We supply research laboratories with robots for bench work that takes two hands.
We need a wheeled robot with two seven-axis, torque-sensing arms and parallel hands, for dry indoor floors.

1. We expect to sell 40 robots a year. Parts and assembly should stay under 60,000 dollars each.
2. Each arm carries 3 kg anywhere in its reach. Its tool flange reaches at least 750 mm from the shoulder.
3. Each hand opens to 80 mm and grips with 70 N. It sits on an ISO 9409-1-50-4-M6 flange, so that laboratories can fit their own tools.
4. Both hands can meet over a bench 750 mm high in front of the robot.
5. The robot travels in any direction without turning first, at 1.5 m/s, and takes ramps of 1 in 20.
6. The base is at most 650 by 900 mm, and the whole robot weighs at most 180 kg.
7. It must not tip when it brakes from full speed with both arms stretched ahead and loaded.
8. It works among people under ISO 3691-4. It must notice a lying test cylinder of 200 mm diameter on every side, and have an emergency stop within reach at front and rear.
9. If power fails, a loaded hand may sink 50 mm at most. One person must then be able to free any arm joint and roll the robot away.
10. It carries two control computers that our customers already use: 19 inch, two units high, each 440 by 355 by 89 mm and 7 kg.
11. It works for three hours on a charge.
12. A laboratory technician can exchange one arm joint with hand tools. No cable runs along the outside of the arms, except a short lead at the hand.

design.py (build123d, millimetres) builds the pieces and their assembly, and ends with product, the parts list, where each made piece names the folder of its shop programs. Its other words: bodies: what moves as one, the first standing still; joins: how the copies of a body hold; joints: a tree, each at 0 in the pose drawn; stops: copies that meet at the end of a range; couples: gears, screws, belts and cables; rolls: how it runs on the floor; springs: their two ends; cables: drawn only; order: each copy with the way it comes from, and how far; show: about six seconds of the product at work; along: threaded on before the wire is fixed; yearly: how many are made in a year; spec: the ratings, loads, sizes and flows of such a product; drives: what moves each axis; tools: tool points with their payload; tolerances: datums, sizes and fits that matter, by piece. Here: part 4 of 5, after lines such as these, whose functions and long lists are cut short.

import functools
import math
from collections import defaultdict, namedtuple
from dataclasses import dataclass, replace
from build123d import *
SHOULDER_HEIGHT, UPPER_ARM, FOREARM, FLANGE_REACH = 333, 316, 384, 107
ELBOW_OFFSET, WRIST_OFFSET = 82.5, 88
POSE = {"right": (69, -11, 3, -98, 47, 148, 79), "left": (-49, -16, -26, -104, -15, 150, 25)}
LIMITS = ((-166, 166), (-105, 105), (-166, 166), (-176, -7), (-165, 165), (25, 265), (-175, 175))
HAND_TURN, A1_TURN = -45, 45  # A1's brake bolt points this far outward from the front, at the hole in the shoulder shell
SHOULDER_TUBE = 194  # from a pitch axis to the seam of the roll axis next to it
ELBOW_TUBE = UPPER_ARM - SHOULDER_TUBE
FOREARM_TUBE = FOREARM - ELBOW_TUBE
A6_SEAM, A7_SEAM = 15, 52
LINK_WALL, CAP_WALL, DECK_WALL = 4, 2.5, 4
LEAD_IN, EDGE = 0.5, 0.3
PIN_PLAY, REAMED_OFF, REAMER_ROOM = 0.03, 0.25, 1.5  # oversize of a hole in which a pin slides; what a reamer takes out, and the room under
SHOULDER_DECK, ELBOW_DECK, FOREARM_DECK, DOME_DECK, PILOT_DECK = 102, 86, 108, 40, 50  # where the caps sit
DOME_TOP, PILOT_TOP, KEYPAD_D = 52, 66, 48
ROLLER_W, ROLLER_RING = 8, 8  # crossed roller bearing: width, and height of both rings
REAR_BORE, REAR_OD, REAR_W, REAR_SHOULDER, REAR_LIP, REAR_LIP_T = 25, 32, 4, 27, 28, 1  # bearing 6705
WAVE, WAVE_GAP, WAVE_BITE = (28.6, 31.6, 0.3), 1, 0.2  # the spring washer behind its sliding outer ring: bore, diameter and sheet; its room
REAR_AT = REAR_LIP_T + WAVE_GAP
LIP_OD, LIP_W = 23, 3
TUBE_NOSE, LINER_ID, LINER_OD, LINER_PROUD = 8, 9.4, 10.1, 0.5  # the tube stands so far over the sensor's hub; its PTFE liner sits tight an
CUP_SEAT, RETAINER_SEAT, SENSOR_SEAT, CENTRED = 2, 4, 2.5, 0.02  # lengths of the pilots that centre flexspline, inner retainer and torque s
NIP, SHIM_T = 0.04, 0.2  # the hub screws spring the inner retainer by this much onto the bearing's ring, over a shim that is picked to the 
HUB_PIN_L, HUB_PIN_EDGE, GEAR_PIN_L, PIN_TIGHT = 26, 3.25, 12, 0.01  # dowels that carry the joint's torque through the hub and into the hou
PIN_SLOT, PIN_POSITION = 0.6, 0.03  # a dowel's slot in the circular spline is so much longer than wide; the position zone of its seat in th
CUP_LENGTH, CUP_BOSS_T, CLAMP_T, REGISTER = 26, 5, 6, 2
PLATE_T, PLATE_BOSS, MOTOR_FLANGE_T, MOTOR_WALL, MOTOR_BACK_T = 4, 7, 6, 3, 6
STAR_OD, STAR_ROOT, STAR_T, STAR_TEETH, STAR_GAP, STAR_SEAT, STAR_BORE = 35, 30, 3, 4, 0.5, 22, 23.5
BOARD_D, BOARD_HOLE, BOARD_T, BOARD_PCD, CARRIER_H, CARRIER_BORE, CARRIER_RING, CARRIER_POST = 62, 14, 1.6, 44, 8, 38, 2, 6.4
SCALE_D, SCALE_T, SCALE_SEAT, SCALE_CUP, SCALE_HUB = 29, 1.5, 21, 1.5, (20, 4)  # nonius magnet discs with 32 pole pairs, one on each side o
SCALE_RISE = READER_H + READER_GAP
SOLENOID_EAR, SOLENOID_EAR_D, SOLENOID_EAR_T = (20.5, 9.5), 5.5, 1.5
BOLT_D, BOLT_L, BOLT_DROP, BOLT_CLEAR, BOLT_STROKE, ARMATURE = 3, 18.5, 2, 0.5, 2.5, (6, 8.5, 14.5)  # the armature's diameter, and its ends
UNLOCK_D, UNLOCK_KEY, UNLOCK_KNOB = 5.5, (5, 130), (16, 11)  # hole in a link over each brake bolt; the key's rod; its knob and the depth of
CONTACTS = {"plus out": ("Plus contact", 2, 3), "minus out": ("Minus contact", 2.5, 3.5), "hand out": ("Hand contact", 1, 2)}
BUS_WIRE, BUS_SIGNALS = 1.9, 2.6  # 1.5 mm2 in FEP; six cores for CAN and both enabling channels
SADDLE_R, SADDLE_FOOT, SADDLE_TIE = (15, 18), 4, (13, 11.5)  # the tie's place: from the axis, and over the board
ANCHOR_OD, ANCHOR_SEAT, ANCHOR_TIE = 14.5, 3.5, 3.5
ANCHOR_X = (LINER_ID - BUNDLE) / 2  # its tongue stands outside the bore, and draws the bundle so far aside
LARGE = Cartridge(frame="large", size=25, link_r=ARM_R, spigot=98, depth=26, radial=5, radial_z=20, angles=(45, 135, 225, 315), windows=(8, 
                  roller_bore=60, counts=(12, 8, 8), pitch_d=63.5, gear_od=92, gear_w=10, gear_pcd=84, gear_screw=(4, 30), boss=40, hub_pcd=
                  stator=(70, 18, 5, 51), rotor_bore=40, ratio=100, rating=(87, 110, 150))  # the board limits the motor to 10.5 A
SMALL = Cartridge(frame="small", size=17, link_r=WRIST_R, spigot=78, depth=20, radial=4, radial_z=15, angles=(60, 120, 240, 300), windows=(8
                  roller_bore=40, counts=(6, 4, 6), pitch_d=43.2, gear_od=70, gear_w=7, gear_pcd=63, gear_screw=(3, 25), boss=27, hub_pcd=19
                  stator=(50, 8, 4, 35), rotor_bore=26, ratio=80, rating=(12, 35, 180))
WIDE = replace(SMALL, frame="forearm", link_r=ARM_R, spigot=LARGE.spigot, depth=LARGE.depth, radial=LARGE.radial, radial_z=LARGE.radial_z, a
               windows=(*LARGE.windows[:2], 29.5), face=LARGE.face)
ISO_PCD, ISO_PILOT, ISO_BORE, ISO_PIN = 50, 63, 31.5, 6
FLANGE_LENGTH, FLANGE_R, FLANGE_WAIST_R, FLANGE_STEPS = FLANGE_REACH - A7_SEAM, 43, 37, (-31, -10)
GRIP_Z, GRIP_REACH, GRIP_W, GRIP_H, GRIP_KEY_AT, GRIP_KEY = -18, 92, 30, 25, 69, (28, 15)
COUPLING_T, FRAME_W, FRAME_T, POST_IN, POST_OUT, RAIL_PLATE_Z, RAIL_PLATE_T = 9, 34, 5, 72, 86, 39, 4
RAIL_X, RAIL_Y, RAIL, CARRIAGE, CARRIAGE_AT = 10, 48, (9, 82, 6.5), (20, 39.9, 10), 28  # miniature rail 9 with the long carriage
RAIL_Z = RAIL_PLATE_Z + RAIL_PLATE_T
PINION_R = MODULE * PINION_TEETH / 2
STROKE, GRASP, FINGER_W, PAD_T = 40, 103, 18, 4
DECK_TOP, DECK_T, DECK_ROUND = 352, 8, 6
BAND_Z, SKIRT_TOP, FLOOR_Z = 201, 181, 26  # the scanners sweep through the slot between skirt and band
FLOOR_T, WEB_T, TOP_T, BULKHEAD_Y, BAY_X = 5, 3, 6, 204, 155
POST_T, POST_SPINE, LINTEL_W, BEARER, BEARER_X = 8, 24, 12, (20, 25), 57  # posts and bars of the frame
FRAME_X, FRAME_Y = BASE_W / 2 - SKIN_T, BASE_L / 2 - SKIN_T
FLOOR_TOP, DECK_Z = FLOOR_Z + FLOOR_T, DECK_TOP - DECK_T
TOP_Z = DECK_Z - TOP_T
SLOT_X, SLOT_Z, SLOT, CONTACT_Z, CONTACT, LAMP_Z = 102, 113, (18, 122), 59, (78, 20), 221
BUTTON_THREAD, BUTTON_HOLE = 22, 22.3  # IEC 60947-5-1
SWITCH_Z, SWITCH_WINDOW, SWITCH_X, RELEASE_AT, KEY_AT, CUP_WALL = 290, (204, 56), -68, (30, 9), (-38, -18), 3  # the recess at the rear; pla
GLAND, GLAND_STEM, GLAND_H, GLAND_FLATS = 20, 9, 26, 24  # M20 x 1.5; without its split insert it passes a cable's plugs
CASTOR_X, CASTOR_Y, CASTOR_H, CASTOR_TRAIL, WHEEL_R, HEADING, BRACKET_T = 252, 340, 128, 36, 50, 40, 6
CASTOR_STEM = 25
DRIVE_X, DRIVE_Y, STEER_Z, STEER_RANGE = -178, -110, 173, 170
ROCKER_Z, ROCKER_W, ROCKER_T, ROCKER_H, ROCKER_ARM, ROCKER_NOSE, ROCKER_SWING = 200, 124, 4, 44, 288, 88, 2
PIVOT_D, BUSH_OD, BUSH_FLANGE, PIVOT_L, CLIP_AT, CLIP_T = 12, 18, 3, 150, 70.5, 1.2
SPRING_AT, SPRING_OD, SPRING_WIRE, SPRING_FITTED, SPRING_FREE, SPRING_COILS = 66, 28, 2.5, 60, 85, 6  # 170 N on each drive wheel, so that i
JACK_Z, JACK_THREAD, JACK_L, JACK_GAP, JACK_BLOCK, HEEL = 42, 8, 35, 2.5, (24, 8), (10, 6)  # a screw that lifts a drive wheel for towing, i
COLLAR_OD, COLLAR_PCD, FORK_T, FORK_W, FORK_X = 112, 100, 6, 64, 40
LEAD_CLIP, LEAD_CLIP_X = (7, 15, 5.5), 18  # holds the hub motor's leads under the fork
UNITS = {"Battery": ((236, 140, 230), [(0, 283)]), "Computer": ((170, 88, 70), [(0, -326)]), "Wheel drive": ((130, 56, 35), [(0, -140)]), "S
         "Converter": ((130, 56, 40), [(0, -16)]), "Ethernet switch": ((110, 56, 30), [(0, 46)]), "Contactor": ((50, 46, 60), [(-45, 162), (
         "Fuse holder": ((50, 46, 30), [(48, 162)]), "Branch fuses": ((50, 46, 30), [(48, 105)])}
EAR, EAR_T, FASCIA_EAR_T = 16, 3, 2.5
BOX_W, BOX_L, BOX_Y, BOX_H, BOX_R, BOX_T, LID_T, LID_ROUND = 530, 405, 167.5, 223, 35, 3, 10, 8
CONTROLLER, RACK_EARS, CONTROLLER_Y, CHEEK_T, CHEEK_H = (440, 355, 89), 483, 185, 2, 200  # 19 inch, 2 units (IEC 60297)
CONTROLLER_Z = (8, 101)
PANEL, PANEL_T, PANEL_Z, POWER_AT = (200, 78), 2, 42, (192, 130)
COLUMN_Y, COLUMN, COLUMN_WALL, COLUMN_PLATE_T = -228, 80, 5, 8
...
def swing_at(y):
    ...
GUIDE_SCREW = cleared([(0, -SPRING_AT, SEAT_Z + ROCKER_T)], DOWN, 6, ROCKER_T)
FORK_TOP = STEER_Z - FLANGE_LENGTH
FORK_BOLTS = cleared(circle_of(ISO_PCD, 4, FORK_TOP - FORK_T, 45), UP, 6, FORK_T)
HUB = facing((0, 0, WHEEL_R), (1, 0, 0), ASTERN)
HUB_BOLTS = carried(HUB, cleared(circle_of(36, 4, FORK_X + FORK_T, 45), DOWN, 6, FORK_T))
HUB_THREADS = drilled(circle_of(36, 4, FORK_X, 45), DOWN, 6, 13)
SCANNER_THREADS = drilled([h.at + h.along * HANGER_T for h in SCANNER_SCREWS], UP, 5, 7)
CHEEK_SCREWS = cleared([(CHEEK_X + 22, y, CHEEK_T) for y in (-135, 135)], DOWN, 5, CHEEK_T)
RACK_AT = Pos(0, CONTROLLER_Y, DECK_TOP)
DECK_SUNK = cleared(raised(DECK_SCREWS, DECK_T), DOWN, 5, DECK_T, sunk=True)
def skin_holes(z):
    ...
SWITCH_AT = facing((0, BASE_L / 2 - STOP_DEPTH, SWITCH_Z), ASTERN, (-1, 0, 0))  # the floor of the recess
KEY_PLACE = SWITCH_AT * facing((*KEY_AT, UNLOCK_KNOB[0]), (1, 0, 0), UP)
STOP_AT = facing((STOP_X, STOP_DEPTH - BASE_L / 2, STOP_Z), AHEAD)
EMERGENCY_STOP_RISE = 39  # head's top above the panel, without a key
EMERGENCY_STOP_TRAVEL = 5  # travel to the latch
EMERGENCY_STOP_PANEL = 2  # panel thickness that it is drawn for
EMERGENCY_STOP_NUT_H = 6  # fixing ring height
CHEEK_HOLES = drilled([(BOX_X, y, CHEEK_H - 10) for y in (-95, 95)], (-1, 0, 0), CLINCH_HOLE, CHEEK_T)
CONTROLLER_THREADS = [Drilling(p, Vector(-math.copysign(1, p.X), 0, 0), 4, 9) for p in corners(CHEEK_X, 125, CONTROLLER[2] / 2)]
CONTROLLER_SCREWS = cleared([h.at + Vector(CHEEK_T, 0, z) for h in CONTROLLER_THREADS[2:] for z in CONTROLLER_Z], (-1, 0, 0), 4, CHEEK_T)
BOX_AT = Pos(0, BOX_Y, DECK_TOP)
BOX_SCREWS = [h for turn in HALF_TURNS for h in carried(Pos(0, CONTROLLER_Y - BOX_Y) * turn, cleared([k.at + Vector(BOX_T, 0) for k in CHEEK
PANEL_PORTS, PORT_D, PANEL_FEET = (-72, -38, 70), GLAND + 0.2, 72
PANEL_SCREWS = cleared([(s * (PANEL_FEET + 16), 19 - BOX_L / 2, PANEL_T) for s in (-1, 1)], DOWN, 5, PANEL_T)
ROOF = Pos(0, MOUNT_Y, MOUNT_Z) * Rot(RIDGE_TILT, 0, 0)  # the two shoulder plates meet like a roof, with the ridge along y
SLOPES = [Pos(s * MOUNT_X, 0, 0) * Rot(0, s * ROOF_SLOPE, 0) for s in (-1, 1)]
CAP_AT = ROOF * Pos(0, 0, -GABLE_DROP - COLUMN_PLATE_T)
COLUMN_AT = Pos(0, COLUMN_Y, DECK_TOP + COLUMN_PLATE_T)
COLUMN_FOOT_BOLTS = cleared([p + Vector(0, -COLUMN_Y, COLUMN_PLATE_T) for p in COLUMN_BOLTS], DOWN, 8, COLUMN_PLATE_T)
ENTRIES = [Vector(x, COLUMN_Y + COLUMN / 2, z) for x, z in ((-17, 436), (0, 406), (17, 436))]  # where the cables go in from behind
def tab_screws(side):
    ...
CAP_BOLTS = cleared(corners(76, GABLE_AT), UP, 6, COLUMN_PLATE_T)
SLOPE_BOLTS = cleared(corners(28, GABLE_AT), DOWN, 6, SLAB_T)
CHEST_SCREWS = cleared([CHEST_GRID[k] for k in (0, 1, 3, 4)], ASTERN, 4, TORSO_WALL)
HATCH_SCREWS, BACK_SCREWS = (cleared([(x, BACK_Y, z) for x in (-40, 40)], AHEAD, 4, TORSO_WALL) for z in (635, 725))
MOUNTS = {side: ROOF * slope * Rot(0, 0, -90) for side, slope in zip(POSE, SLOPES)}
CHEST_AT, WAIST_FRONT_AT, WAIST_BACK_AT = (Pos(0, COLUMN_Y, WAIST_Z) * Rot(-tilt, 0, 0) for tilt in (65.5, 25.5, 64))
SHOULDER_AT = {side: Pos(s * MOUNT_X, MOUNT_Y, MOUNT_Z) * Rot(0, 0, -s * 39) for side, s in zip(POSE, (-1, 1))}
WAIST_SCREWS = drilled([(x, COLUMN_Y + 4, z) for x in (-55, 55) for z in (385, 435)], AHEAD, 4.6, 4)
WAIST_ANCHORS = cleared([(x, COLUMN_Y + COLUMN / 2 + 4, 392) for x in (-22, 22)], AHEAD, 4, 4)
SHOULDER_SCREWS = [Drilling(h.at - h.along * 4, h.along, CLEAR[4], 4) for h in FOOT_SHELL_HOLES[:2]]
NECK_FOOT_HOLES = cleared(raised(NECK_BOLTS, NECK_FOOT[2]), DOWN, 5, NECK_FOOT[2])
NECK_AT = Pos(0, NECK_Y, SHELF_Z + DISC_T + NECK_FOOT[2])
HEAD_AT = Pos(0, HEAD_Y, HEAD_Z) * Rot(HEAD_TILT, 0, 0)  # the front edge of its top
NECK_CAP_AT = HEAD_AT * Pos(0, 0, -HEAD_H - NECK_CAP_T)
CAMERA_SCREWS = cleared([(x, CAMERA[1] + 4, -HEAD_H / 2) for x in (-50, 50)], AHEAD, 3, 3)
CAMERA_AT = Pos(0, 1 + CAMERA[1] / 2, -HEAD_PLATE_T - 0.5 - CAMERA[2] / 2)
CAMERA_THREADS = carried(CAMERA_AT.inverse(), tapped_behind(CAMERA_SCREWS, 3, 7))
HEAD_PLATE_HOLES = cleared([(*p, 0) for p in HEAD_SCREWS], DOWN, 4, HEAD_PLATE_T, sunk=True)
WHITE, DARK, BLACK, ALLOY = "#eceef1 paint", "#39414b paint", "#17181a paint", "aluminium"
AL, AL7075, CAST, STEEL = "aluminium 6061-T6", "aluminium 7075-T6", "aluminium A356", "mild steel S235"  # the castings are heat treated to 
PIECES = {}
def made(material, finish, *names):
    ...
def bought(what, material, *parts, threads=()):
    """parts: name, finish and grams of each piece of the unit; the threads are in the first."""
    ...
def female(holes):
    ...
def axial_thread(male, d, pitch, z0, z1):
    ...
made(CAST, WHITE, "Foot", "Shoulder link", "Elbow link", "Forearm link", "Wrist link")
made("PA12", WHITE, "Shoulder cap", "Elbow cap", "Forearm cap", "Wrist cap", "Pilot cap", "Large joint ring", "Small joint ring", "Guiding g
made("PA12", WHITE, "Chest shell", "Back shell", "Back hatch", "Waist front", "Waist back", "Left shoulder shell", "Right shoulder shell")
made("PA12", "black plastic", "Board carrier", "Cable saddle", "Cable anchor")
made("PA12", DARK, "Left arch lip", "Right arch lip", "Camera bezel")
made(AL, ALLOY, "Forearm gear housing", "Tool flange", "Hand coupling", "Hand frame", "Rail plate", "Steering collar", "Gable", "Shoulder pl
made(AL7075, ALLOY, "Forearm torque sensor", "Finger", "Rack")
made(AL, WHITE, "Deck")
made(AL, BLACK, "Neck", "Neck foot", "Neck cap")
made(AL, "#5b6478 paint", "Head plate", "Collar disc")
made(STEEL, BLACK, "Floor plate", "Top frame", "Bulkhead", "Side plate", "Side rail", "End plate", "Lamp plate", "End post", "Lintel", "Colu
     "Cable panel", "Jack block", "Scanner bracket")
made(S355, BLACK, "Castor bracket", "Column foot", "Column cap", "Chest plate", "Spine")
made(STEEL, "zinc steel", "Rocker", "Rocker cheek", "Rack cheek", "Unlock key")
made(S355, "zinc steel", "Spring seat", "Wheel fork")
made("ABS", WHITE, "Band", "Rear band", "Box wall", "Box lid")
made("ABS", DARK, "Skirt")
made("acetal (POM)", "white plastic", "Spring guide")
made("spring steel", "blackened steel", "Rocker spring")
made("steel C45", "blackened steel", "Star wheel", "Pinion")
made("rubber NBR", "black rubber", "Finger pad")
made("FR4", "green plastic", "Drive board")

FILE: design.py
for c, name, torque, slip, gear, grams in ((LARGE, "Large", 1.25, 2, "high torque, 100 to 1, 87 N m", (50, 42, 230, 84, 110, 290, 100, 1.9)),
                                           (SMALL, "Small", 0.25, 0.4, "80 to 1, 22 N m", (36, 28, 110, 32, 45, 90, 33, 1.2))):
    made(AL, ALLOY, *(f"{name} {piece}" for piece in ("gear housing", "bearing plate", "motor housing", "cable tube")))
    made(AL7075, ALLOY, *(f"{name} {piece}" for piece in ("torque sensor", "output flange", "rotor shaft", "inner retainer", "outer retainer")))
    made("steel C45", "blackened steel", f"{name} clamp ring")
    bought(f"slim sealed crossed roller bearing {c.roller_bore} x {c.roller_od} x {ROLLER_W}", "bearing steel",
           (f"{name} roller outer", "ground steel", grams[0]), (f"{name} roller inner", "ground steel", grams[1]))
    # The stock set's bolt circle lies under the motor's wall, and its hub passes no cable. The flexspline's dowel holes are drawn as they are once reamed with the hub
    bought(f"strain wave reducer, cup set {c.size}, {gear}, ordered with a {c.gear_od} ring with dowel slots, M{c.hub_screw} output holes, dowel holes {REAMED_OFF} under size and a hollow wave generator", "alloy steel",
           (f"{name} circular spline", "grey steel", grams[2]), (f"{name} flexspline", "bright steel", grams[3]), (f"{name} wave generator", "bright steel", grams[4]))
    PIECES[f"{name} wave generator"]["threads"] = female(gear_set_screw(c))
    bought(f"tolerance ring {STAR_SEAT} x {STAR_BORE} x {STAR_T}, ordered to slip at {slip} N m", "spring steel", (f"{name} tolerance ring", "steel", 0.3))
    bought(f"frameless torque motor {c.stator[0]} x {c.stator[1]}, 48 V, {torque} N m, with thermistor", "steel", (f"{name} stator", "copper", grams[5]), (f"{name} rotor", "nickel", grams[6]))
    bought(f"shim ring {c.shim[0]} x {c.shim[1]} x {SHIM_T}, from a set graded by 0.01", "steel", (f"{name} bearing shim", "steel", grams[7]))
    bought(f"PTFE sleeving {LINER_OD} x {LINER_ID}, cut for the {name.lower()} joint", "PTFE", (f"{name} tube liner", "white plastic", 2))
    for piece, long in (("hub pin", HUB_PIN_L), ("gear pin", GEAR_PIN_L)):
        bought(f"hardened dowel pin {c.pin} m6 x {long}, steel, ISO 8734", "steel", (f"{name} {piece}", "ground steel", round(c.pin ** 2 * long / 162, 1)))
bought("thin ball bearing 6803, 17 x 26 x 5, shielded, clearance C3", "bearing steel", ("Rotor bearing outer", "steel", 5), ("Rotor bearing inner", "steel", 3))
bought("thin ball bearing 6705, 25 x 32 x 4, shielded, clearance C3", "bearing steel", ("Rear bearing outer", "steel", 4.5), ("Rear bearing inner", "steel", 2.5))
bought(f"wave spring washer {WAVE[1]} x {WAVE[0]} x {WAVE[2]}, 2.4 high when free, 16 N at {WAVE_GAP}", "spring steel", ("Wave washer", "bright steel", 0.33))
bought("cable tie 2.5 x 100, nylon, 80 N", "PA66", ("Cable tie", "white plastic", 0.15))
PIECES["Wave washer"]["flexible"] = PIECES["Cable tie"]["flexible"] = True
for (name, pin, _), amps, grams in zip(CONTACTS.values(), (20, 25, 8), (0.35, 0.5, 0.15)):
    bought(f"spring socket for boards with its crimp pin {pin}, gold plated, {amps} A", "brass", (name, "brass", grams))
bought("thin ball bearing 6701, 12 x 18 x 4, with contact seals", "bearing steel", ("Tube bearing outer", "steel", 2), ("Tube bearing inner", "steel", 1.1))
bought("radial lip seal 17 x 23 x 3", "rubber NBR", ("Lip seal", "black rubber", 1))
bought("solenoid locking bolt, coil 50 ohm, pulled in from 48 V and held at 1 W, spring applied with 0.6 N, stroke 2.5, through plunger with an M3 tail", "steel",
       ("Brake solenoid", "zinc steel", 10), ("Brake bolt", "ground steel", 2))
bought("ball knob 16, plain bore 5", "PA6", ("Key knob", "#a81c14 plastic", 2))
bought("magnetic encoder ring 29, nonius, 32 pole pairs, on a steel cup 21", "steel", ("Motor encoder ring", "blackened steel", 5))
bought("magnetic encoder ring 29, nonius, 32 pole pairs, on a steel hub 12", "steel", ("Output encoder ring", "blackened steel", 10), threads=female(SCALE_SET_SCREW))
bought("foil strain gauge 350 ohm, linear, grid 1.5", "polyimide", ("Large strain gauge", "#c8802a plastic", 0.004))
bought("foil strain gauge 350 ohm, linear, grid 1", "polyimide", ("Small strain gauge", "#c8802a plastic", 0.004))
bought("bondable solder terminal, four pads", "polyimide", ("Gauge terminal", "#c8802a plastic", 0.01))
bought("XT30PW board connector, right angle, with its plug, 15 A", "PA6", ("Bus connector", "#e0b400 plastic", 2.5))
bought("Micro-Fit 3.0 header, right angle, 3 poles, with its plug, 10.5 A", "PA6", ("Phase connector", "black plastic", 2))
bought("three-position enabling key 28 x 15, two channels", "ABS", ("Enabling key", "black plastic", 4))
bought("five-key silicone keypad 48 with a resistor ladder", "ABS", ("Keypad", "#c9ccd1 plastic", 12))
bought("circular connector M12 A, 5 pins, panel, front mount, 60 V, 4 A, with its plug", "brass", ("Hand socket", "black plastic", 35),
       threads=axial_thread(True, SOCKET_D, PITCH[SOCKET_D], 0, -SOCKET_TAIL))
bought("brushless worm gear motor with encoder and driver, 48 V, 55 rpm, 1.3 N m", "steel", ("Grip motor", "zinc steel", 140), ("Grip motor shaft", "steel", 7), threads=female(GRIP_MOTOR_THREADS))
bought("profile rail and carriage miniature 9, long, 82 long, 2.55 kN", "steel", ("Finger carriage", "steel", 26), ("Finger rail", "steel", 31), threads=female(CARRIAGE_THREADS))
bought("geared hub motor wheel 100 x 40, 48 V 250 W, 8 to 1, with brake and encoder", "steel", ("Hub motor stator", "steel", 1100), ("Hub motor wheel", "blackened steel", 500),
       ("Drive tyre", "#8d9296 rubber", 110), threads=female(HUB_THREADS))
bought("swivel castor 100 x 32, stem M12 x 25, 80 kg", "steel", ("Castor head", "zinc steel", 150), ("Castor fork", "zinc steel", 260), ("Castor wheel", "black plastic", 110),
       ("Castor tyre", "#8d9296 rubber", 90), threads=axial_thread(True, 12, 1.75, CASTOR_H, CASTOR_H + CASTOR_STEM))
PIECES["Drive tyre"]["material"] = PIECES["Castor tyre"]["material"] = "polyurethane"
bought("flanged sintered bush 12 x 18 x 12, flange 24 x 3", "sintered bronze", ("Rocker bush", "bronze", 15))
for name, what, finish, grams in (
        ("Battery", "lithium battery pack 48 V 30 Ah with protection, management, thermistor and two fused, diode-blocked charge inputs", "#27496d plastic", 13000),
        ("Computer", "fanless GPU computer 24 V 40 W with inertial unit", "black paint", 1400),
        ("Wheel drive", "two-axis servo drive 48 V 2 x 15 A with 24 V logic, two-channel safe torque off, brake outputs with a release input, and brake chopper", ALLOY, 400),
        ("Safety controller", "two-channel safety controller 24 V with delayed outputs, contactor monitoring, Ethernet and radio stop", "#e0b400 plastic", 300),
        ("Converter", "DC converter 48 V to 24 V 15 A, six outlets fused at 5 A", ALLOY, 550), ("Ethernet switch", "Ethernet switch 24 V, 8 ports", "black paint", 250),
        ("Contactor", "DC contactor 80 A, coil 24 V, with mirror contact and switched precharge", "black plastic", 300),
        ("Fuse holder", "fuse holder with separate fuses 58 V 60 A and 10 A and a minus link", "black plastic", 90),
        ("Branch fuses", "fuse block with fuses 58 V 30 A, 15 A, 15 A and 5 A and a minus bar", "black plastic", 110),
        ("Depth camera", "USB depth camera 5 V 2 W", "black plastic", 70), ("Charging contact", "two-pole docking contact 60 V 20 A", "#6f7268 plastic", 90), ("Signal lamp", "LED signal lamp 24 V 1 W", "#b9b9c0 plastic", 30)):
    bought(what, "ABS" if "plastic" in finish else "aluminium", (name, finish, grams))
bought("battery main switch 60 V 100 A, 22 mm mount, with a pull-off handle for a padlock", "PA6", ("Main switch", "black plastic", 170), ("Main switch handle", "#a81c14 plastic", 12),
       threads=axial_thread(True, BUTTON_THREAD, 1.5, 0, 8))
bought("flush push button 22 mm, 24 V, 1 NO", "PC", ("Release button", "black plastic", 20), threads=axial_thread(True, BUTTON_THREAD, 1.5, 0, -16))
bought("flat cable clip 12 x 4, nylon, for bonding", "PA6", ("Lead clip", "black plastic", 0.4))
bought("safety laser scanner 24 V 4 W, 275 degrees", "aluminium", ("Scanner", "#2b2d30 plastic", 500), threads=female(SCANNER_THREADS))
bought("19 inch real-time control computer, 2 units, 24 V, with a separate 48 V 15 A arm supply, brake chopper and two-channel stop and enabling lines", "steel", ("Arm controller", "black paint", 7000), threads=female(CONTROLLER_THREADS))
bought("USB stereo camera 5 V 2 W, baseline 120", "aluminium", ("Stereo camera", "#1c1e23 plastic", 230), threads=female(CAMERA_THREADS))
bought("emergency stop button 22 mm, 30 mm head, twist release, 2 NC", "PA6", ("Emergency stop body", "black plastic", 14), ("Emergency stop head", "#a81c14 plastic", 9),
       ("Emergency stop nut", "grey plastic", 4), ("Emergency stop contacts", "grey plastic", 28), threads=axial_thread(True, BUTTON_THREAD, 1.5, -13, -0.5))
PIECES["Emergency stop nut"]["threads"] = axial_thread(False, BUTTON_THREAD, 1.5, -EMERGENCY_STOP_PANEL - EMERGENCY_STOP_NUT_H, -EMERGENCY_STOP_PANEL)
bought("cable gland M20 x 1.5 with a split insert for ready-made cables 6 to 10 mm, nylon", "PA6", ("Cable gland", "black plastic", 11), threads=axial_thread(True, GLAND, 1.5, 0, -GLAND_STEM))
bought("locknut M20 x 1.5, nylon", "PA6", ("Gland nut", "black plastic", 1.6), threads=axial_thread(False, GLAND, 1.5, 0, 5))
bought("cable grommet 16 x 20 x 6", "rubber EPDM", ("Neck grommet", "black rubber", 1.5))
bought("yellow legend washer 40 x 22", "PVC", ("Stop collar", "#e0a010 plastic", 1))
bought("lit mushroom push button 22 mm, 24 V", "PC", ("Power button", "#2f7fe0 plastic", 30), threads=axial_thread(True, BUTTON_THREAD, 1.5, 0, -18))
bought("panel nut M22 x 1.5, 6 high", "PA6", ("Button nut", "black plastic", 2), threads=axial_thread(False, BUTTON_THREAD, 1.5, 0, 6))
bought("ground pivot pin 12 x 150 with two grooves for E-clips", "steel", ("Rocker pin", "ground steel", 131))
PIECES.update({"Castor nut": {"bought": "ISO7040 M12"}, "Seat nut": {"bought": "ISO7040 M6"}, "Clinch nut": {"bought": "CLINCH M4"}, "Rocker clip": {"bought": "DIN6799 10"},
               "Jack nut": {"bought": "ISO4032 M8"}, "Flange pin": {"bought": "ISO2338 6x16"}, "Tapping screw": {"bought": "TAPPING 4.2x16"}})

# ================================================================ tolerances
TOLERANCES = {f"{c.frame.capitalize()} gear housing": {"features": [{"at": list(h.at + h.along * h.depth / 2), "size": "H7", "position": PIN_POSITION} for h in gear_pin_holes(c)]}
              for c in (LARGE, SMALL, WIDE)}
TOLERANCES["together"] = ([["Large output flange", mate] for mate in ("Large inner retainer", "Large torque sensor")]
                          + [["Small output flange", mate] for mate in ("Small inner retainer", "Small torque sensor", "Forearm torque sensor")])

# ================================================================ how it goes together
PLACES, BODIES = defaultdict(list), defaultdict(list, chassis=[])
JOINS, JOINTS, COUPLES, DRIVES, STOPS, SPRINGS, TOOLS, CABLES, WHEELS, ORDER = ([] for _ in range(10))
STANDARD = {"Cap": "ISO4762", "Button": "ISO7380", "Sunk": "ISO10642", "Set": "ISO4026"}
WORLD, FLIP = Location(), Rot(180, 0, 0)


def xyz(v):
    return [round(k, 5) for k in v]


def new(name, place, body="chassis"):
    PLACES[name].append(place)
    BODIES[body].append(f"{name}-{len(PLACES[name])}")
    return BODIES[body][-1]


def put(steps, what, frame=WORLD, side=UP, travel=60):
    steps.append({"put": [what] if isinstance(what, str) else list(what)})
    if sum("put" in step for step in steps) > 1:
        steps[-1].update({"from": xyz(way(frame, side)), "travel": travel})
    return what


def fit(steps, name, place, body="chassis", side=UP, travel=60):
    """A new copy, which comes in from that side of its own frame."""
    return put(steps, new(name, place, body), place, side, travel)


def put_group(steps, name, group, frame=WORLD, side=UP, travel=60):
    steps.append({"group": name, "steps": group})
    put(steps, "@" + name, frame, side, travel)


def screwed(steps, kind, d, length, holes, frame=WORLD, body="chassis", deeper=0, travel=0):
    name, ways = f"{kind} screw M{d}x{length}" if kind in STANDARD else kind, defaultdict(list)
    if kind in STANDARD:
        PIECES[name] = {"bought": f"{STANDARD[kind]} M{d}x{length}", "finish": "zinc steel" if kind == "Sunk" and length < 20 else "blackened steel"}
    for h in carried(frame, holes):
        ways[tuple(xyz(-h.along))].append(new(name, Plane(h.at + h.along * deeper, z_dir=-h.along).location, body))
    for side, screws in ways.items():
        put(steps, screws, WORLD, side, travel or length + 2)


def join(a, b, how):
    JOINS.append([a, b, how])


def joint(name, on, moves, frame, axis=UP, span=None, kind="hinge", **words):
    JOINTS.append({"name": name, "type": kind, "on": on, "moves": moves, "at": xyz(frame.position), "axis": xyz(way(frame, axis)), **({"range": list(span)} if span else {}), **words})


Axle = namedtuple("Axle", "name c case out case_body out_body")  # a cartridge in its place: the frames and bodies of its housing and its output


def tied(steps, place, body, tongue):
    tie = new("Cable tie", place, body)
    steps.append({"put": [tie], "in_place": "tied"})
    join(tie, tongue, "tie")


def pinned_into(steps, holder, name, places, body, frame, side):
    for pin in put(steps, [new(name, frame * Pos(p), body) for p in places], frame, side, 30):
        join(pin, holder, "press")


def cartridge(axle, in_arm):
    """Builds one joint on the bench, and gives its steps. A steering joint has no brake and no gauges. Hub and gear screws are class 12.9: M6 at 14 N m, M4 at 4, M3 at 1.6."""
    name, c, case, out, fixed, moving = axle
    size, frame, spin = "Large" if c.size == LARGE.size else "Small", c.frame.capitalize(), f"{name} rotor"
    on, off = (lambda z: case * Pos(0, 0, z)), (lambda z: out * Pos(0, 0, z))
    steps, hub, sensor_set, shaft_set, plate_set, motor_set = [], [], [], [], [], []
    shell = fit(steps, f"{frame} gear housing", case, fixed)
    pinned_into(steps, shell, f"{size} gear pin", [h.at for h in gear_pin_holes(c)], fixed, on(-GEAR_PIN_L / 2), DOWN)
    stock = off(c.face - (LARGE if size == "Large" else SMALL).face)
    flange = fit(hub, f"{size} output flange", stock, moving)
    pinned_into(hub, flange, f"{size} hub pin", [h.at for h in hub_pin_holes(c, c.hub_top - EDGE - HUB_PIN_L, 0)], moving, out, UP)
    rings = put(hub, [new(f"{size} roller outer", on(c.face - ROLLER_W), fixed), new(f"{size} roller inner", off(c.face - ROLLER_W), moving)], case, DOWN, 20)
    for ring, ring_seat in zip(rings, (shell, flange)):
        join(ring, ring_seat, "glue")  # retaining compound
    put_group(steps, f"{name} output", hub, case, UP, 20)
    fit(steps, f"{size} outer retainer", on(c.face), fixed)
    screwed(steps, "Sunk", 3, 8, outer_retainer_holes(c), on(c.face), fixed)
    fit(steps, f"{size} bearing shim", off(c.face - ROLLER_W - SHIM_T), moving, DOWN)
    fit(steps, f"{size} inner retainer", off(c.face - ROLLER_W), moving, DOWN)
    cup = fit(steps, f"{size} flexspline", off(c.cup_top), moving, DOWN)
    fit(steps, f"{size} clamp ring", off(c.cup_top - CUP_BOSS_T), moving, DOWN)
    sensor = fit(sensor_set if in_arm else steps, f"{frame} torque sensor", out, moving)
    if in_arm:
        for foil in put(sensor_set, [new("Small strain gauge" if c is SMALL else "Large strain gauge", out * place, moving) for place in foil_places(c)], out, UP, 15):
            join(foil, sensor, "glue")
        join(fit(sensor_set, "Gauge terminal", out * terminal_place(c), moving), sensor, "glue")
        put_group(steps, f"{name} sensor", sensor_set, out)
    screwed(steps, "Cap", c.hub_screw, 35, hub_holes(c, c.hub_top, 0), out, moving)
    fit(steps, f"{size} circular spline", on(c.gear_top), fixed, DOWN, 80)

    shaft = fit(shaft_set, f"{size} rotor shaft", on(c.plate_top), spin)
    rotor = fit(shaft_set, f"{size} rotor", on(c.rotor_end), spin)
    join(rotor, shaft, "glue")
    bearings = [put(shaft_set, [new(f"{kind} bearing outer", on(z), fixed), new(f"{kind} bearing inner", on(z), spin)], case, side, 30)
                for kind, z, side in (("Rotor", c.plate_top - PLATE_BOSS, UP), ("Rear", c.back + REAR_AT, DOWN))]
    steady = put(shaft_set, [new("Tube bearing outer", on(c.shaft_end + EDGE), spin), new("Tube bearing inner", off(c.shaft_end + EDGE), moving)], case, DOWN, 10)
    plate = fit(plate_set, f"{size} bearing plate", on(c.plate_top), fixed)
    join(fit(plate_set, "Lip seal", on(c.plate_top - LIP_W / 2), fixed), plate, "press")
    put_group(shaft_set, f"{name} plate", plate_set, case, UP, 30)
    plug = fit(shaft_set, f"{size} wave generator", on(c.plate_top + REGISTER + 0.5), spin)
    screwed(shaft_set, "Set", 3, 4, gear_set_screw(c), on(c.plate_top + REGISTER + 0.5), spin)
    put_group(steps, f"{name} shaft", shaft_set, case, DOWN, 80)
    housing = fit(motor_set, f"{size} motor housing", on(c.plate_top), fixed)
    fit(motor_set, "Wave washer", on(c.back + REAR_LIP_T), fixed)
    wound = fit(motor_set, f"{size} stator", on(c.rotor_end + 2), fixed)
    join(wound, housing, "glue")
    join(bearings[0][0], plate, "glue")  # retaining compound; the rear bearing slides in its seat
    put_group(steps, f"{name} motor", motor_set, case, DOWN)
    screwed(steps, "Cap", *c.gear_screw, drilled(gear_points(c, c.plate_top - PLATE_T - MOTOR_FLANGE_T), UP, 0, 0), case, fixed)

    clutch, star = (fit(steps, piece, on(c.back - STAR_GAP - STAR_T), spin, DOWN) for piece in (f"{size} tolerance ring", "Star wheel"))
    join(star, clutch, "press")  # it slips above twice the holding torque
    for piece in (plug, clutch, bearings[0][1], bearings[1][1], steady[0]):
        join(piece, shaft, "press")
    tube = fit(steps, f"{size} cable tube", stock, moving, travel=130)
    for seat_of_tube in (flange, steady[1]):
        join(tube, seat_of_tube, "glue")  # the bearing holds it true while the bond cures
    join(fit(steps, f"{size} tube liner", stock, moving, travel=130), tube, "press")
    join(fit(steps, "Motor encoder ring", on(c.shaft_end - SCALE_T), spin, DOWN), shaft, "glue")  # clear of the star wheel, so that a slip leaves the commutation as it was
    if in_arm:
        coil, bolt = on(c.back), f"{name} brake bolt"
        brake = put(steps, [new("Brake solenoid", coil, fixed), new("Brake bolt", coil * BOLT_AT, bolt)], case, DOWN, 30)
        screwed(steps, "Cap", 2.5, 6, drilled(solenoid_points(-SOLENOID_EAR_T), UP, 0, 0), coil, fixed)
        joint(bolt, fixed, bolt, coil * BOLT_AT, span=(0, BOLT_STROKE), kind="slide", holds_by=brake)  # the coil holds it in; when out, it locks the rotor
    fit(steps, "Board carrier", on(c.back - CARRIER_H), fixed, DOWN, 20)
    board_set, top = [], board_frame(axle) * Pos(0, 0, BOARD_T)
    board = fit(board_set, "Drive board", board_frame(axle), fixed)
    for way_in, piece in (("bus in", "Bus connector"), ("motor", "Phase connector"), *((way_out, sizes[0]) for way_out, sizes in CONTACTS.items())):
        join(fit(board_set, piece, board_frame(axle) * socket_frame(way_in), fixed, travel=10), board, "solder")
    put_group(steps, f"{name} board", board_set, board_frame(axle))
    screwed(steps, "Cap", 2.5, 16, drilled(board_points(0)[1:2] if in_arm else board_points(0), DOWN, 0, 0), top, fixed)
    scale = off(c.back - CARRIER_H - BOARD_T - SCALE_RISE) * FLIP
    fit(steps, "Output encoder ring", scale, moving, travel=20)
    screwed(steps, "Set", 3, 4, SCALE_SET_SCREW, scale, moving, deeper=CENTRED / 2)
    if in_arm:
        saddle = fit(steps, "Cable saddle", top, fixed, travel=20)
        screwed(steps, "Cap", 2.5, 20, drilled(board_points(SADDLE_FOOT)[::2], DOWN, 0, 0), top, fixed)
        anchor = fit(steps, "Cable anchor", off(c.tube_top), moving, travel=20)
        join(anchor, tube, "glue")  # silicone, so that it pulls off to free the sensor
        tied(steps, top * facing((SADDLE_TIE[0], 0, SADDLE_TIE[1]), (1, 0, 0), DOWN), fixed, saddle)
        tied(steps, off(c.tube_top + ANCHOR_TIE) * Pos(ANCHOR_X, 0), moving, anchor)

    joint(spin, fixed, spin, case)
    COUPLES.append({"follows": spin, "drive": name, "ratio": -c.ratio, "between": [plug, cup], "unit": True})
    DRIVES.append({"joint": name, "by": [wound, rotor], "rated": c.rating[0], "peak": c.rating[1], "speed": c.rating[2], "brake": in_arm})
    return steps


def board_frame(axle):
    return axle.case * Pos(0, 0, axle.c.back - CARRIER_H) * FLIP


def terminal_place(c):
    return Rot(0, 0, 90) * Pos(c.windows[2] + 4.5, 0, c.depth)


def radial_screws(steps, axle, side, r=None):
    """side -1: through the link that holds the housing; 1: through the link on the output."""
    c = axle.c
    screwed(steps, "Sunk", c.radial, 12, radial_holes(c, r or c.link_r, 0, 0, side=side), *((axle.out, axle.out_body) if side > 0 else (axle.case, axle.case_body)), deeper=SUNK_BY)


def seat(steps, axle, in_arm=True):
    """The cartridge goes into the link that holds its housing, and the joint ring over it."""
    put_group(steps, axle.name, cartridge(axle, in_arm), axle.case, UP, 110)
    radial_screws(steps, axle, -1)
    fit(steps, "Small joint ring" if axle.c is SMALL else "Large joint ring", axle.case, axle.case_body)


def wheel_unit(steps, end, at):
    """A steered hub motor on its sprung rocker."""
    rocker, fork, wheel, unit, collar_set = f"{end} rocker", f"{end} fork", f"{end} wheel", [], []
    heading = Pos(at.position) * Rot(0, 0, HEADING)
    axle = Axle(f"{end} steering", SMALL, at * Pos(0, 0, STEER_Z) * FLIP, heading * Rot(0, 0, 45) * Pos(0, 0, STEER_Z) * FLIP, rocker, fork)
    arm = fit(unit, "Rocker", at, rocker)
    cheeks = {s: fit(unit, "Rocker cheek", at * Pos(s * (ROCKER_W - ROCKER_T) / 2, 0), rocker, (s, 0, 0)) for s in (-1, 1)}
    for s, cheek in cheeks.items():
        join(cheek, arm, "weld")  # MAG fillets, stitched on the inside, clear of the collar
        join(fit(unit, "Rocker bush", at * facing(PIVOT + Vector(s * ROCKER_W / 2, 0), (s, 0, 0), UP), rocker), cheek, "press")
    fit(collar_set, "Steering collar", at * Pos(0, 0, STEER_Z), rocker)
    seat(collar_set, axle, in_arm=False)
    fit(collar_set, "Tool flange", axle.out * Pos(0, 0, FLANGE_LENGTH), fork)
    radial_screws(collar_set, axle, 1, FLANGE_R)
    bracket = fit(collar_set, "Wheel fork", heading, fork, DOWN)
    screwed(collar_set, "Button", 6, 16, FORK_BOLTS, heading, fork)
    join(fit(collar_set, "Lead clip", heading * Pos(LEAD_CLIP_X, 0, FORK_TOP - FORK_T) * FLIP, fork), bracket, "glue")
    motor = put(collar_set, [new("Hub motor stator", heading * HUB, fork), new("Hub motor wheel", heading * HUB, wheel), new("Drive tyre", heading * HUB, wheel)], heading * HUB, DOWN, 100)
    screwed(collar_set, "Button", 6, 16, HUB_BOLTS, heading, fork)
    put_group(unit, f"{end} steered wheel", collar_set, at, DOWN)
    screwed(unit, "Cap", 5, 10, COLLAR_SCREWS, at, rocker)
    put_group(steps, f"{end} wheel unit", unit, at, UP, 380)
    pin = fit(steps, "Rocker pin", at * facing(PIVOT, (1, 0, 0), UP), side=DOWN, travel=200)
    for s in (-1, 1):
        join(fit(steps, "Rocker clip", at * facing(PIVOT + Vector(s * CLIP_AT, 0), (s, 0, 0), DOWN), side=(-1, 0, 0), travel=180), pin, "snap")
    spring_set = []
    fit(spring_set, "Spring seat", at)
    guide = fit(spring_set, "Spring guide", at * Pos(0, -SPRING_AT, SEAT_Z), side=DOWN)
    screwed(spring_set, "Cap", 6, 16, GUIDE_SCREW, at)
    spring = fit(spring_set, "Rocker spring", at * Pos(0, -SPRING_AT, SEAT_Z - SPRING_FITTED), side=DOWN)
    steps += [{"group": f"{end} spring", "steps": spring_set}, {"put": [f"@{end} spring"], "path": [xyz(way(at, (0, 8, 0))), [0, 0, 180]]}]
    screwed(steps, "Cap", 6, 16, SEAT_SCREWS, at)
    for h in SEAT_SCREWS:
        fit(steps, "Seat nut", at * facing(h.at + h.along * (ROCKER_T + WEB_T), h.along), travel=220)
    jack = []  # three turns in, it lifts the wheel, and the base can be pushed any way on its castors without current
    screwed(jack, "Cap", JACK_THREAD, JACK_L, JACK_SCREW, at)
    fit(jack, "Jack nut", at * facing((JACK_X, FAR_Y + WEB_T, JACK_Z), ASTERN), side=DOWN, travel=30)
    put_group(steps, f"{end} jack", jack, at, ASTERN, 30)
    joint(rocker, "chassis", rocker, at * Pos(PIVOT), (1, 0, 0), (-ROCKER_SWING, ROCKER_SWING))
    joint(axle.name, rocker, fork, axle.case, span=(-STEER_RANGE, STEER_RANGE))
    joint(wheel, fork, wheel, heading * HUB)
    DRIVES.append({"joint": wheel, "by": motor[:2], "rated": 7, "peak": 18, "speed": 2000, "brake": True})
    SPRINGS.append({"copy": spring, "from": ["chassis", xyz(point(at, (0, -SPRING_AT, SEAT_Z)))], "to": [rocker, xyz(point(at, (0, -SPRING_AT, SEAT_Z - SPRING_FITTED)))]})
    STOPS.append({"joint": rocker, "at": -ROCKER_SWING, "between": [arm, guide]})
    WHEELS.append([wheel, motor[2]])
    return axle, heading, arm


def switch_recess(steps, band):
    cup = fit(steps, "Switch cup", SWITCH_AT, side=DOWN)
    join(cup, band, "glue")
    at, unit = SWITCH_AT * Pos(SWITCH_X, 0), []
    unit.append(fit(steps, "Main switch", at, side=DOWN))
    fit(steps, "Button nut", at)
    unit.append(fit(steps, "Main switch handle", at, "main switch"))
    joint("main switch", "chassis", "main switch", at, span=(0, 90), holds_by=unit)
    fit(steps, "Release button", SWITCH_AT * Pos(RELEASE_AT))
    fit(steps, "Button nut", SWITCH_AT * Pos(*RELEASE_AT, -CUP_WALL) * FLIP)
    key_set = []
    key = fit(key_set, "Unlock key", KEY_PLACE)
    join(fit(key_set, "Key knob", KEY_PLACE * Pos(0, 0, UNLOCK_KEY[1] + UNLOCK_KNOB[0] / 2 - UNLOCK_KNOB[1])), key, "glue")
    put_group(steps, "unlock key", key_set, SWITCH_AT, travel=40)
    join(key, cup, "snap")

def base():
    """The welded chassis with all that it carries, its skin and its deck."""
    drives = [turn * Pos(DRIVE_X, DRIVE_Y) for turn in HALF_TURNS]
    floor = fit(ORDER, "Floor plate", Pos(0, 0, FLOOR_Z))
    bulkheads = put(ORDER, [new("Bulkhead", turn * Pos(0, -BULKHEAD_Y)) for turn in HALF_TURNS])
    blocks = put(ORDER, [new("Jack block", at * facing((JACK_X, FAR_Y, JACK_Z), AHEAD)) for at in drives], travel=320)
    brackets = put(ORDER, [new("Rocker bracket", at) for at in drives], travel=200)
    stops = put(ORDER, [new("Rocker stop", at * Pos(0, NEAR_Y, ROCKER_Z - swing_at(-ROCKER_NOSE) - TOP_T)) for at in drives], travel=200)
    wells = put(ORDER, [new("Castor bracket", turn * Pos(CASTOR_X, s * WELL_Y)) for turn in HALF_TURNS for s in (-1, 1)], travel=320)
    sides = put(ORDER, [new("Side plate", turn * Rot(0, 0, 90) * Pos(0, WEB_T - FRAME_X)) for turn in HALF_TURNS], travel=320)
    rails = put(ORDER, [new("Side rail", place) for place in PLACES["Side plate"]], travel=320)
    posts = put(ORDER, [new("End post", turn * Pos(s * POST_X, 0)) for turn in HALF_TURNS for s in (-1, 1)], travel=320)
    lintel = put(ORDER, new("Lintel", facing((-LINTEL_L / 2, POST_FACE + LINTEL_W / 2, TOP_Z - BEARER[1] / 2), (1, 0, 0), ASTERN)))
    bearers = put(ORDER, [new("Column bearer", facing((s * BEARER_X, POST_FACE + LINTEL_W, TOP_Z - BEARER[1] / 2), ASTERN)) for s in (-1, 1)])
    top = fit(ORDER, "Top frame", Pos(0, 0, TOP_Z))
    for a, b in [*((web, other) for web in bulkheads + posts for other in (floor, top)), *((a, b) for a in bulkheads for b in sides + rails), *zip(brackets, bulkheads[::-1]),
                 *((side, floor) for side in sides), *((rail, top) for rail in rails),
                 *zip(stops, bulkheads), *zip(wells, bulkheads + bulkheads[::-1]), *((piece, floor) for piece in wells + blocks),
                 *zip(wells, posts[1:] + posts[:1]), *zip(blocks, bulkheads[::-1]),
                 *((lintel, other) for other in (*posts[:2], top)), *((bearer, other) for bearer in bearers for other in (lintel, bulkheads[0], top))]:
        join(a, b, "weld")  # MAG fillets, stitched, on the inner side wherever the skin lies against the frame
    for name, (size, places) in UNITS.items():
        for x, y in places:
            fit(ORDER, name, Pos(x, y, FLOOR_TOP), side=(0, y / abs(y), 0) if abs(y) > BULKHEAD_Y else UP, travel=320)
            screwed(ORDER, "Cap", 5, 8, drilled(ear_points(size[0], EAR_T), DOWN, 0, 0), Pos(x, y, FLOOR_TOP))
    steered = []
    for end, at, stop in zip(("front", "rear"), drives, stops):
        axle, heading, arm = wheel_unit(ORDER, end, at)
        STOPS.append({"joint": f"{end} rocker", "at": ROCKER_SWING, "between": [arm, stop]})
        steered.append((axle, heading, at))
    for end, turn in zip(("front", "rear"), HALF_TURNS):
        for plate, units, screws in (("End plate", UNDER_SLOT, END_PLATE_SCREWS), ("Lamp plate", OVER_SLOT, LAMP_PLATE_SCREWS)):
            fascia = []
            fit(fascia, plate, turn * Pos(0, POST_FACE))
            for name in units:
                _, size, places = FASCIA[name]
                for place in places:
                    fit(fascia, name, turn * place, travel=30)
                    screwed(fascia, "Cap", 3, 5, drilled(ear_points(size[0], FASCIA_EAR_T), DOWN, 0, 0), turn * place, travel=35)
            put_group(ORDER, f"{end} {plate.lower()}", fascia, turn, AHEAD, 100)
            screwed(ORDER, "Sunk", 4, 12, screws, turn)
        skirt = fit(ORDER, "Skirt", turn, side=AHEAD, travel=420)
        screwed(ORDER, "Sunk", 3, 8, skin_holes(SKIRT_SCREW_Z), turn)
        for name, s in (("Left arch lip", 1), ("Right arch lip", -1)):
            join(fit(ORDER, name, turn, side=(s, -1, 0)), skirt, "glue")
            join(fit(ORDER, "Camera bezel", turn * facing((s * SLOT_X, -FRAME_Y, SKIRT_TOP), AHEAD), travel=10), skirt, "glue")
    for k, (x, y, _) in enumerate(corners(CASTOR_X, CASTOR_Y), 1):
        at, fork, wheel = Pos(x, y) * Rot(0, 0, HEADING - 90), f"castor {k}", f"castor wheel {k}"
        hub = at * Pos(CASTOR_TRAIL, 0, WHEEL_R) * Rot(-90, 0, 0)
        unit = put(ORDER, [new("Castor head", at), new("Castor fork", at, fork), new("Castor wheel", hub, wheel), new("Castor tyre", hub, wheel)], side=DOWN, travel=110)
        ORDER.append({"put": [new("Castor nut", Pos(x, y, CASTOR_H + BRACKET_T))], "path": [[0, 0, 60], [math.copysign(60, x), 0, 0]]})
        joint(fork, "chassis", fork, at * Pos(0, 0, CASTOR_H - 14))
        joint(wheel, fork, wheel, hub)
        WHEELS.append([wheel, unit[3]])
    for end, turn in zip(("front", "rear"), HALF_TURNS):
        scanner = []
        fit(scanner, "Scanner bracket", turn)
        fit(scanner, "Scanner", turn * SCANNER_AT)
        screwed(scanner, "Cap", 5, 10, SCANNER_SCREWS, turn * SCANNER_AT)
        ORDER.extend([{"group": f"{end} scanner", "steps": scanner}, {"put": [f"@{end} scanner"], "path": [[0, 0, 14], xyz(way(turn, (-150, 0, 0)))]}])
        screwed(ORDER, "Cap", 5, 12, HANGER_SCREWS, turn)
    for end, turn, name in zip(("front", "rear"), HALF_TURNS, ("Band", "Rear band")):
        band_set = []
        band = fit(band_set, name, turn)
        join(band, fit(band_set, "Stop cup", turn, side=ASTERN), "glue")
        if end == "rear":
            switch_recess(band_set, band)
        fit(band_set, "Stop collar", turn * STOP_AT)
        at, head = turn * STOP_AT * Pos(0, 0, 1), f"{end} stop button"
        button = put(band_set, [new("Emergency stop body", at), new("Emergency stop head", at, head)], at, travel=80)
        fit(band_set, "Emergency stop nut", turn * STOP_AT * Pos(0, 0, EMERGENCY_STOP_PANEL - 3), side=DOWN)
        fit(band_set, "Emergency stop contacts", at, side=DOWN)
        joint(head, "chassis", head, at * Pos(0, 0, EMERGENCY_STOP_RISE), DOWN, (0, EMERGENCY_STOP_TRAVEL), "slide", holds_by=button)
        put_group(ORDER, f"{end} band", band_set, turn, AHEAD, 420)
        screwed(ORDER, "Sunk", 3, 8, skin_holes(BAND_SCREW_Z), turn)
    fit(ORDER, "Deck", Pos(0, 0, DECK_Z))
    screwed(ORDER, "Sunk", 5, 16, DECK_SUNK, Pos(0, 0, DECK_Z))
    return steered


def box():
    """Both arm controllers in their rack, under the cover."""
    rack, cover = [], []
    cheeks = [], []
    for steps, turn in zip(cheeks, HALF_TURNS):
        cheek = fit(steps, "Rack cheek", RACK_AT * turn)
        for h in CHEEK_HOLES:
            join(fit(steps, "Clinch nut", RACK_AT * turn * facing(h.at + h.along * CHEEK_T, h.along, UP)), cheek, "press")
    put_group(rack, "left cheek", cheeks[0])
    put(rack, [new("Arm controller", RACK_AT * Pos(0, 0, z)) for z in CONTROLLER_Z], side=(-1, 0, 0))
    screwed(rack, "Button", 4, 8, CONTROLLER_SCREWS, RACK_AT)
    put_group(rack, "right cheek", cheeks[1], side=(-1, 0, 0))
    screwed(rack, "Button", 4, 8, CONTROLLER_SCREWS, RACK_AT * HALF_TURNS[1])
    put_group(ORDER, "rack", rack)
    screwed(ORDER, "Cap", 5, 10, [h for turn in HALF_TURNS for h in carried(turn, CHEEK_SCREWS)], RACK_AT)
    fit(ORDER, "Cable panel", BOX_AT, side=AHEAD, travel=30)
    screwed(ORDER, "Cap", 5, 10, PANEL_SCREWS, BOX_AT)
    for x in PANEL_PORTS:
        port = BOX_AT * facing((x, -BOX_L / 2, PANEL_Z), AHEAD)
        fit(ORDER, "Cable gland", port, travel=15)
        fit(ORDER, "Gland nut", port * Pos(0, 0, -PANEL_T) * FLIP, travel=15)
    wall = fit(cover, "Box wall", BOX_AT)
    join(fit(cover, "Box lid", BOX_AT * Pos(0, 0, BOX_H - LID_T)), wall, "glue")
    fit(cover, "Power button", Pos(*POWER_AT, DECK_TOP + BOX_H))
    fit(cover, "Button nut", Pos(*POWER_AT, DECK_TOP + BOX_H - LID_T - 6), side=DOWN)
    put_group(ORDER, "box cover", cover, travel=230)
    screwed(ORDER, "Button", 4, 8, BOX_SCREWS, BOX_AT)


def shoulder_frame():
    column = []
    tube = fit(column, "Column", COLUMN_AT)
    join(fit(column, "Column foot", COLUMN_AT * Pos(0, 0, -COLUMN_PLATE_T), side=DOWN), tube, "weld")
    join(fit(column, "Column cap", CAP_AT), tube, "weld")
    for at in ENTRIES:
        fit(column, "Cable gland", facing(at, ASTERN), travel=40)
    put(column, [new("Gable", ROOF * Pos(0, s * GABLE_AT)) for s in (-1, 1)], ROOF)
    screwed(column, "Cap", 6, 20, CAP_BOLTS, CAP_AT)
    put_group(ORDER, "column", column)
    screwed(ORDER, "Cap", 8, 35, COLUMN_FOOT_BOLTS, COLUMN_AT * Pos(0, 0, -COLUMN_PLATE_T))
    for slope, mount in zip(SLOPES, MOUNTS.values()):
        plate = fit(ORDER, "Shoulder plate", ROOF * slope)
        screwed(ORDER, "Cap", 6, 25, SLOPE_BOLTS, ROOF * slope)
        for h in FOOT_PINS:
            join(fit(ORDER, "Flange pin", mount * Pos(h.at.X, h.at.Y, -9)), plate, "press")
        fit(ORDER, "Foot", mount)
        screwed(ORDER, "Cap", 8, 20, FOOT_HOLES, mount)


def torso():
    for name, side in (("Chest plate", -1), ("Spine", 1)):
        plate = fit(ORDER, name, WORLD, side=(0, side, 0), travel=160)
        screwed(ORDER, "Button", 5, 12, tab_screws(side))
    join(fit(ORDER, "Neck grommet", Pos(0, NECK_Y, SHELF_Z - CARRIER_T), travel=10), plate, "snap")
    put(ORDER, new("Waist back", WAIST_BACK_AT), side=ASTERN, travel=130)
    screwed(ORDER, "Button", 4, 8, WAIST_ANCHORS)
    put(ORDER, new("Waist front", WAIST_FRONT_AT), side=AHEAD, travel=130)
    screwed(ORDER, "Tapping screw", 4.2, 16, WAIST_SCREWS)
    fit(ORDER, "Collar disc", Pos(0, NECK_Y, SHELF_Z))
    neck = []
    tube = fit(neck, "Neck", NECK_AT)
    join(fit(neck, "Neck foot", NECK_AT * Pos(0, 0, -NECK_FOOT[2]), side=DOWN), tube, "weld")  # TIG
    join(fit(neck, "Neck cap", NECK_CAP_AT), tube, "weld")
    put_group(ORDER, "neck", neck)
    screwed(ORDER, "Cap", 5, 20, NECK_FOOT_HOLES, NECK_AT * Pos(0, 0, -NECK_FOOT[2]))
    for name, place, side, holes in (("Chest shell", CHEST_AT, AHEAD, CHEST_SCREWS), ("Back shell", WORLD, ASTERN, BACK_SCREWS), ("Back hatch", WORLD, ASTERN, HATCH_SCREWS)):
        put(ORDER, new(name, place), side=side, travel=130)
        screwed(ORDER, "Button", 4, 8, holes)
    for side, flip in (("left", WORLD), ("right", Rot(0, 0, 180))):
        put(ORDER, new(f"{side.capitalize()} shoulder shell", SHOULDER_AT[side]), MOUNTS[side], UP, 160)
        screwed(ORDER, "Cap", 4, 10, SHOULDER_SCREWS, MOUNTS[side] * flip)
    head = []
    fit(head, "Head hood", HEAD_AT)
    fit(head, "Stereo camera", HEAD_AT * CAMERA_AT, side=AHEAD)
    screwed(head, "Cap", 3, 8, CAMERA_SCREWS, HEAD_AT)
    put_group(ORDER, "head", head, HEAD_AT)
    fit(ORDER, "Head plate", HEAD_AT)
    screwed(ORDER, "Sunk", 4, 50, HEAD_PLATE_HOLES, HEAD_AT)


def hand(side, at, body):
    """at: the face of the tool flange."""
    grip, pinned, drive, pinion_body = [], [], [], f"{side} pinion"
    handle = fit(grip, "Guiding grip", at, body)
    for s in (-1, 1):
        join(fit(grip, "Enabling key", at * facing((s * (GRIP_W / 2 - 4), GRIP_KEY_AT, GRIP_Z), (s, 0, 0), ASTERN), body), handle, "glue")
    put_group(ORDER, f"{side} grip", grip, at, ASTERN)
    screwed(ORDER, "Cap", 5, 12, GRIP_SCREW, at, body)
    fit(ORDER, "Hand socket", at * facing((0, -FLANGE_WAIST_R, SOCKET_Z), AHEAD), body, travel=15)
    coupling = fit(pinned, "Hand coupling", at, body)
    join(fit(pinned, "Flange pin", at * Pos(polar(ISO_PCD / 2, 45, -7)), body, DOWN), coupling, "press")
    put_group(ORDER, f"{side} coupling", pinned, at)
    fit(ORDER, "Hand frame", at, body)
    screwed(ORDER, "Button", 6, 25, FRAME_BOLTS, at, body)
    fit(drive, "Rail plate", at, body)
    motor = put(drive, [new("Grip motor", at, body), new("Grip motor shaft", at, pinion_body)], at, DOWN)
    screwed(drive, "Button", 3, 8, MOTOR_SCREWS, at, body)
    pinion = fit(drive, "Pinion", at, pinion_body)
    screwed(drive, "Set", 4, 4, PINION_HOLES, at, pinion_body, deeper=0.5, travel=20)
    joint(f"{side} grip", body, pinion_body, at * Pos(0, 0, RAIL_PLATE_Z - 8), DOWN, (0, round(math.degrees(STROKE / PINION_R), 1)))
    DRIVES.append({"joint": f"{side} grip", "by": motor, "rated": 1.3, "peak": 2.6, "speed": 320, "brake": False})  # the worm locks itself
    for k, turn in enumerate(HALF_TURNS, 1):
        half, finger = at * turn, f"{side} finger {k}"
        slide = half * Pos(0, STROKE)
        fit(drive, "Finger rail", half * Pos(RAIL_X, RAIL_Y, RAIL_Z), body)
        screwed(drive, "Cap", 3, 6, drilled(raised(RAIL_SCREWS, RAIL_Z + 3), DOWN, 0, 0), half, body)
        fit(drive, "Finger carriage", slide * Pos(RAIL_X, CARRIAGE_AT, RAIL_Z), finger, ASTERN)
        rack = fit(drive, "Rack", slide, finger)
        screwed(drive, "Cap", 3, 6, RACK_SCREWS, slide, finger)
        joint(finger, body, finger, slide * Pos(RAIL_X, CARRIAGE_AT, RAIL_Z + 3), AHEAD, (0, STROKE), "slide")
        COUPLES.append({"follows": finger, "drive": f"{side} grip", "ratio": math.radians(PINION_R), "between": [rack, pinion]})
    put_group(ORDER, f"{side} finger drive", drive, at)
    screwed(ORDER, "Button", 4, 10, PLATE_SCREWS, at, body)
    for k, turn in enumerate(HALF_TURNS, 1):
        slide, finger = at * turn * Pos(0, STROKE), f"{side} finger {k}"
        blade = fit(ORDER, "Finger", slide, finger)
        screwed(ORDER, "Sunk", 3, 10, FINGER_HOLES, slide, finger)
        join(fit(ORDER, "Finger pad", slide * facing((0, PAD_T, GRASP), AHEAD), finger, travel=20), blade, "glue")
    for turn in HALF_TURNS:
        fit(ORDER, "Hand shell", at * turn, body, (1, 0, 0))
        screwed(ORDER, "Cap", 3, 10, SHELL_SCREWS, at * turn, body)


# From each link's frame to the next joint, which turns about z
CHAIN = (Pos(0, 0, SHOULDER_HEIGHT), Rot(-90, 0, 0), Pos(0, -UPPER_ARM) * Rot(90, 0, 0), Pos(ELBOW_OFFSET, 0) * Rot(90, 0, 0), Pos(-ELBOW_OFFSET, FOREARM) * Rot(-90, 0, 0),
         Rot(90, 0, 0), Pos(WRIST_OFFSET, 0) * Rot(90, 0, 0))
SEAMS = ((LARGE, Pos(0, 0, -SHOULDER_TUBE)), (LARGE, Rot(0, 0, -90)), (LARGE, Pos(0, 0, -ELBOW_TUBE) * Rot(0, 0, -90)), (LARGE, Rot(0, 0, 45)),
         (WIDE, Pos(0, 0, -FOREARM_TUBE) * FLIP * Rot(0, 0, 90)), (SMALL, Pos(0, 0, -A6_SEAM)), (SMALL, Pos(0, 0, A7_SEAM)))


def arm_frames(side):
    """The eight links' frames and the seven cartridges. A5's housing is in the forearm, so that it faces backward."""
    frames, axles, clocked = [MOUNTS[side]], [], {1: A1_TURN if side == "left" else -A1_TURN, 6: 90}
    for k, (step, angle, (c, seam), (low, high)) in enumerate(zip(CHAIN, POSE[side], SEAMS, LIMITS), 1):
        frames.append(frames[-1] * step * Rot(0, 0, angle))
        near, far = (frames[-2] * step * seam * Rot(0, 0, clocked.get(k, 0)), f"{side} link {k - 1}" if k > 1 else "chassis"), (frames[-1] * seam * Rot(0, 0, HAND_TURN * (k == 7)), f"{side} link {k}")
        (case, fixed), (out, moving) = (far, near) if c is WIDE else (near, far)
        axles.append(Axle(f"{side} A{k}", c, case, out, fixed, moving))
        joint(f"{side} A{k}", near[1], far[1], frames[-1] * Pos(seam.position), span=(low - angle, high - angle))
    return frames, axles


def arm(side, frames, axles):
    """From the shoulder outward; A1 is in its foot already."""
    links = (("Shoulder", SHOULDER, Rot(0, 0, 180)), ("Shoulder", SHOULDER, Rot(90, 0, 0) * Rot(0, 180, 0)), ("Elbow", ELBOW, Pos(ELBOW_OFFSET, 0)), ("Elbow", ELBOW, Rot(90, 0, 0)),
             ("Forearm", FOREARM_LINK, WORLD), ("Wrist", WRIST, WORLD))
    places = [frame * turn for frame, (_, _, turn) in zip(frames[1:], links)]
    for k, ((name, link, _), place, before, after) in enumerate(zip(links, places, axles, axles[1:]), 1):
        casting = new(f"{name} link", place, f"{side} link {k}")
        if before.c is WIDE:
            forearm = []
            put(forearm, casting)
            seat(forearm, before)
            put_group(ORDER, f"{side} forearm", forearm, before.out, DOWN, 30)
        else:
            put(ORDER, casting, before.out, UP, 30)
        radial_screws(ORDER, before, 1)
        if after.c is not WIDE:
            seat(ORDER, after)
    at, body = axles[6].out * Pos(0, 0, FLANGE_LENGTH), f"{side} link 7"
    flange = fit(ORDER, "Tool flange", at, body)
    radial_screws(ORDER, axles[6], 1, FLANGE_R)
    for k, ((name, link, _), place) in enumerate(zip(links, places), 1):
        casting = next(n for n in BODIES[f"{side} link {k}"] if n.startswith(f"{name} link"))
        join(fit(ORDER, f"{name} cap", place * link.decks[0][0], f"{side} link {k}", travel=20), casting, "snap")
    pilot, top = [], places[5] * WRIST.decks[1][0]
    cap = fit(pilot, "Pilot cap", top, f"{side} link 6")
    join(fit(pilot, "Keypad", top * Pos(0, 0, PILOT_TOP - PILOT_DECK - CAP_WALL), f"{side} link 6", DOWN), cap, "glue")
    put_group(ORDER, f"{side} pilot", pilot, top, UP, 20)
    join(cap, casting, "snap")
    hand(side, at, body)
    TOOLS.append({"on": flange, "at": xyz(point(at, (0, 0, GRASP))), "payload_kg": 3})
    return places, at


STEERED = base()
shoulder_frame()
ARMS = {side: arm_frames(side) for side in POSE}
for _, axles in ARMS.values():
    seat(ORDER, axles[0])
torso()
box()
LIMBS = {side: arm(side, *ARMS[side]) for side in POSE}


# ================================================================ cables
def cable(d, *runs, finish="black rubber", widest=12):
    """runs: a body, a frame, and the corners of the cable's way in it. Each corner is rounded as widely as its legs allow, up to so many diameters."""
    bodies, points = zip(*((body, point(frame, p)) for body, frame, *ways in runs for p in ways))
    legs = [b - a for a, b in zip(points, points[1:])]
    turns = [1e-9, *(math.tan(math.radians(a.get_angle(b)) / 2) + 1e-9 for a, b in zip(legs, legs[1:])), 1e-9]
    room = [min(leg.length / (a + b), widest * d) for leg, a, b in zip(legs, turns, turns[1:])]
    marks = [(bodies[0], points[0], legs[0])]
    for k in range(1, len(legs)):
        for leg, side in ((legs[k - 1], -1), (legs[k], 1)):
            at = points[k] + leg.normalized() * side * turns[k] * min(room[k - 1:k + 1])
            if min((at - marks[-1][1]).length, (at - points[-1]).length) > d / 4:
                marks.append((bodies[k], at, leg))
    CABLES.append({"d": d, "finish": finish, "through": [[body, xyz(at), xyz(leg.normalized())] for body, at, leg in marks + [(bodies[-1], points[-1], legs[-1])]]})


def backward(*runs):
    return [(body, frame, *ways[::-1]) for body, frame, *ways in runs[::-1]]


def on_board(axle, *ways):
    return axle.case_body, board_frame(axle), *ways


# What leaves a board through the hollow shaft: diameter, colour, radius and angle in the bundle. Those in CONTACTS have single pins at the board, the others a plug.
STRANDS = {"signal out": (BUS_SIGNALS, "grey", 1.3, 180), "minus out": (BUS_WIRE, "black", 1.65, 5), "plus out": (BUS_WIRE, "red", 1.65, 78), "hand out": (1.3, "red", 1.9, 78),
           "gauge": (1.4, "white", 1.9, 290)}
HARNESS = ("signal out", "minus out", "plus out")


def strand(name, *runs):
    cable(STRANDS[name][0], *runs, finish=f"{STRANDS[name][1]} plastic", widest=4)
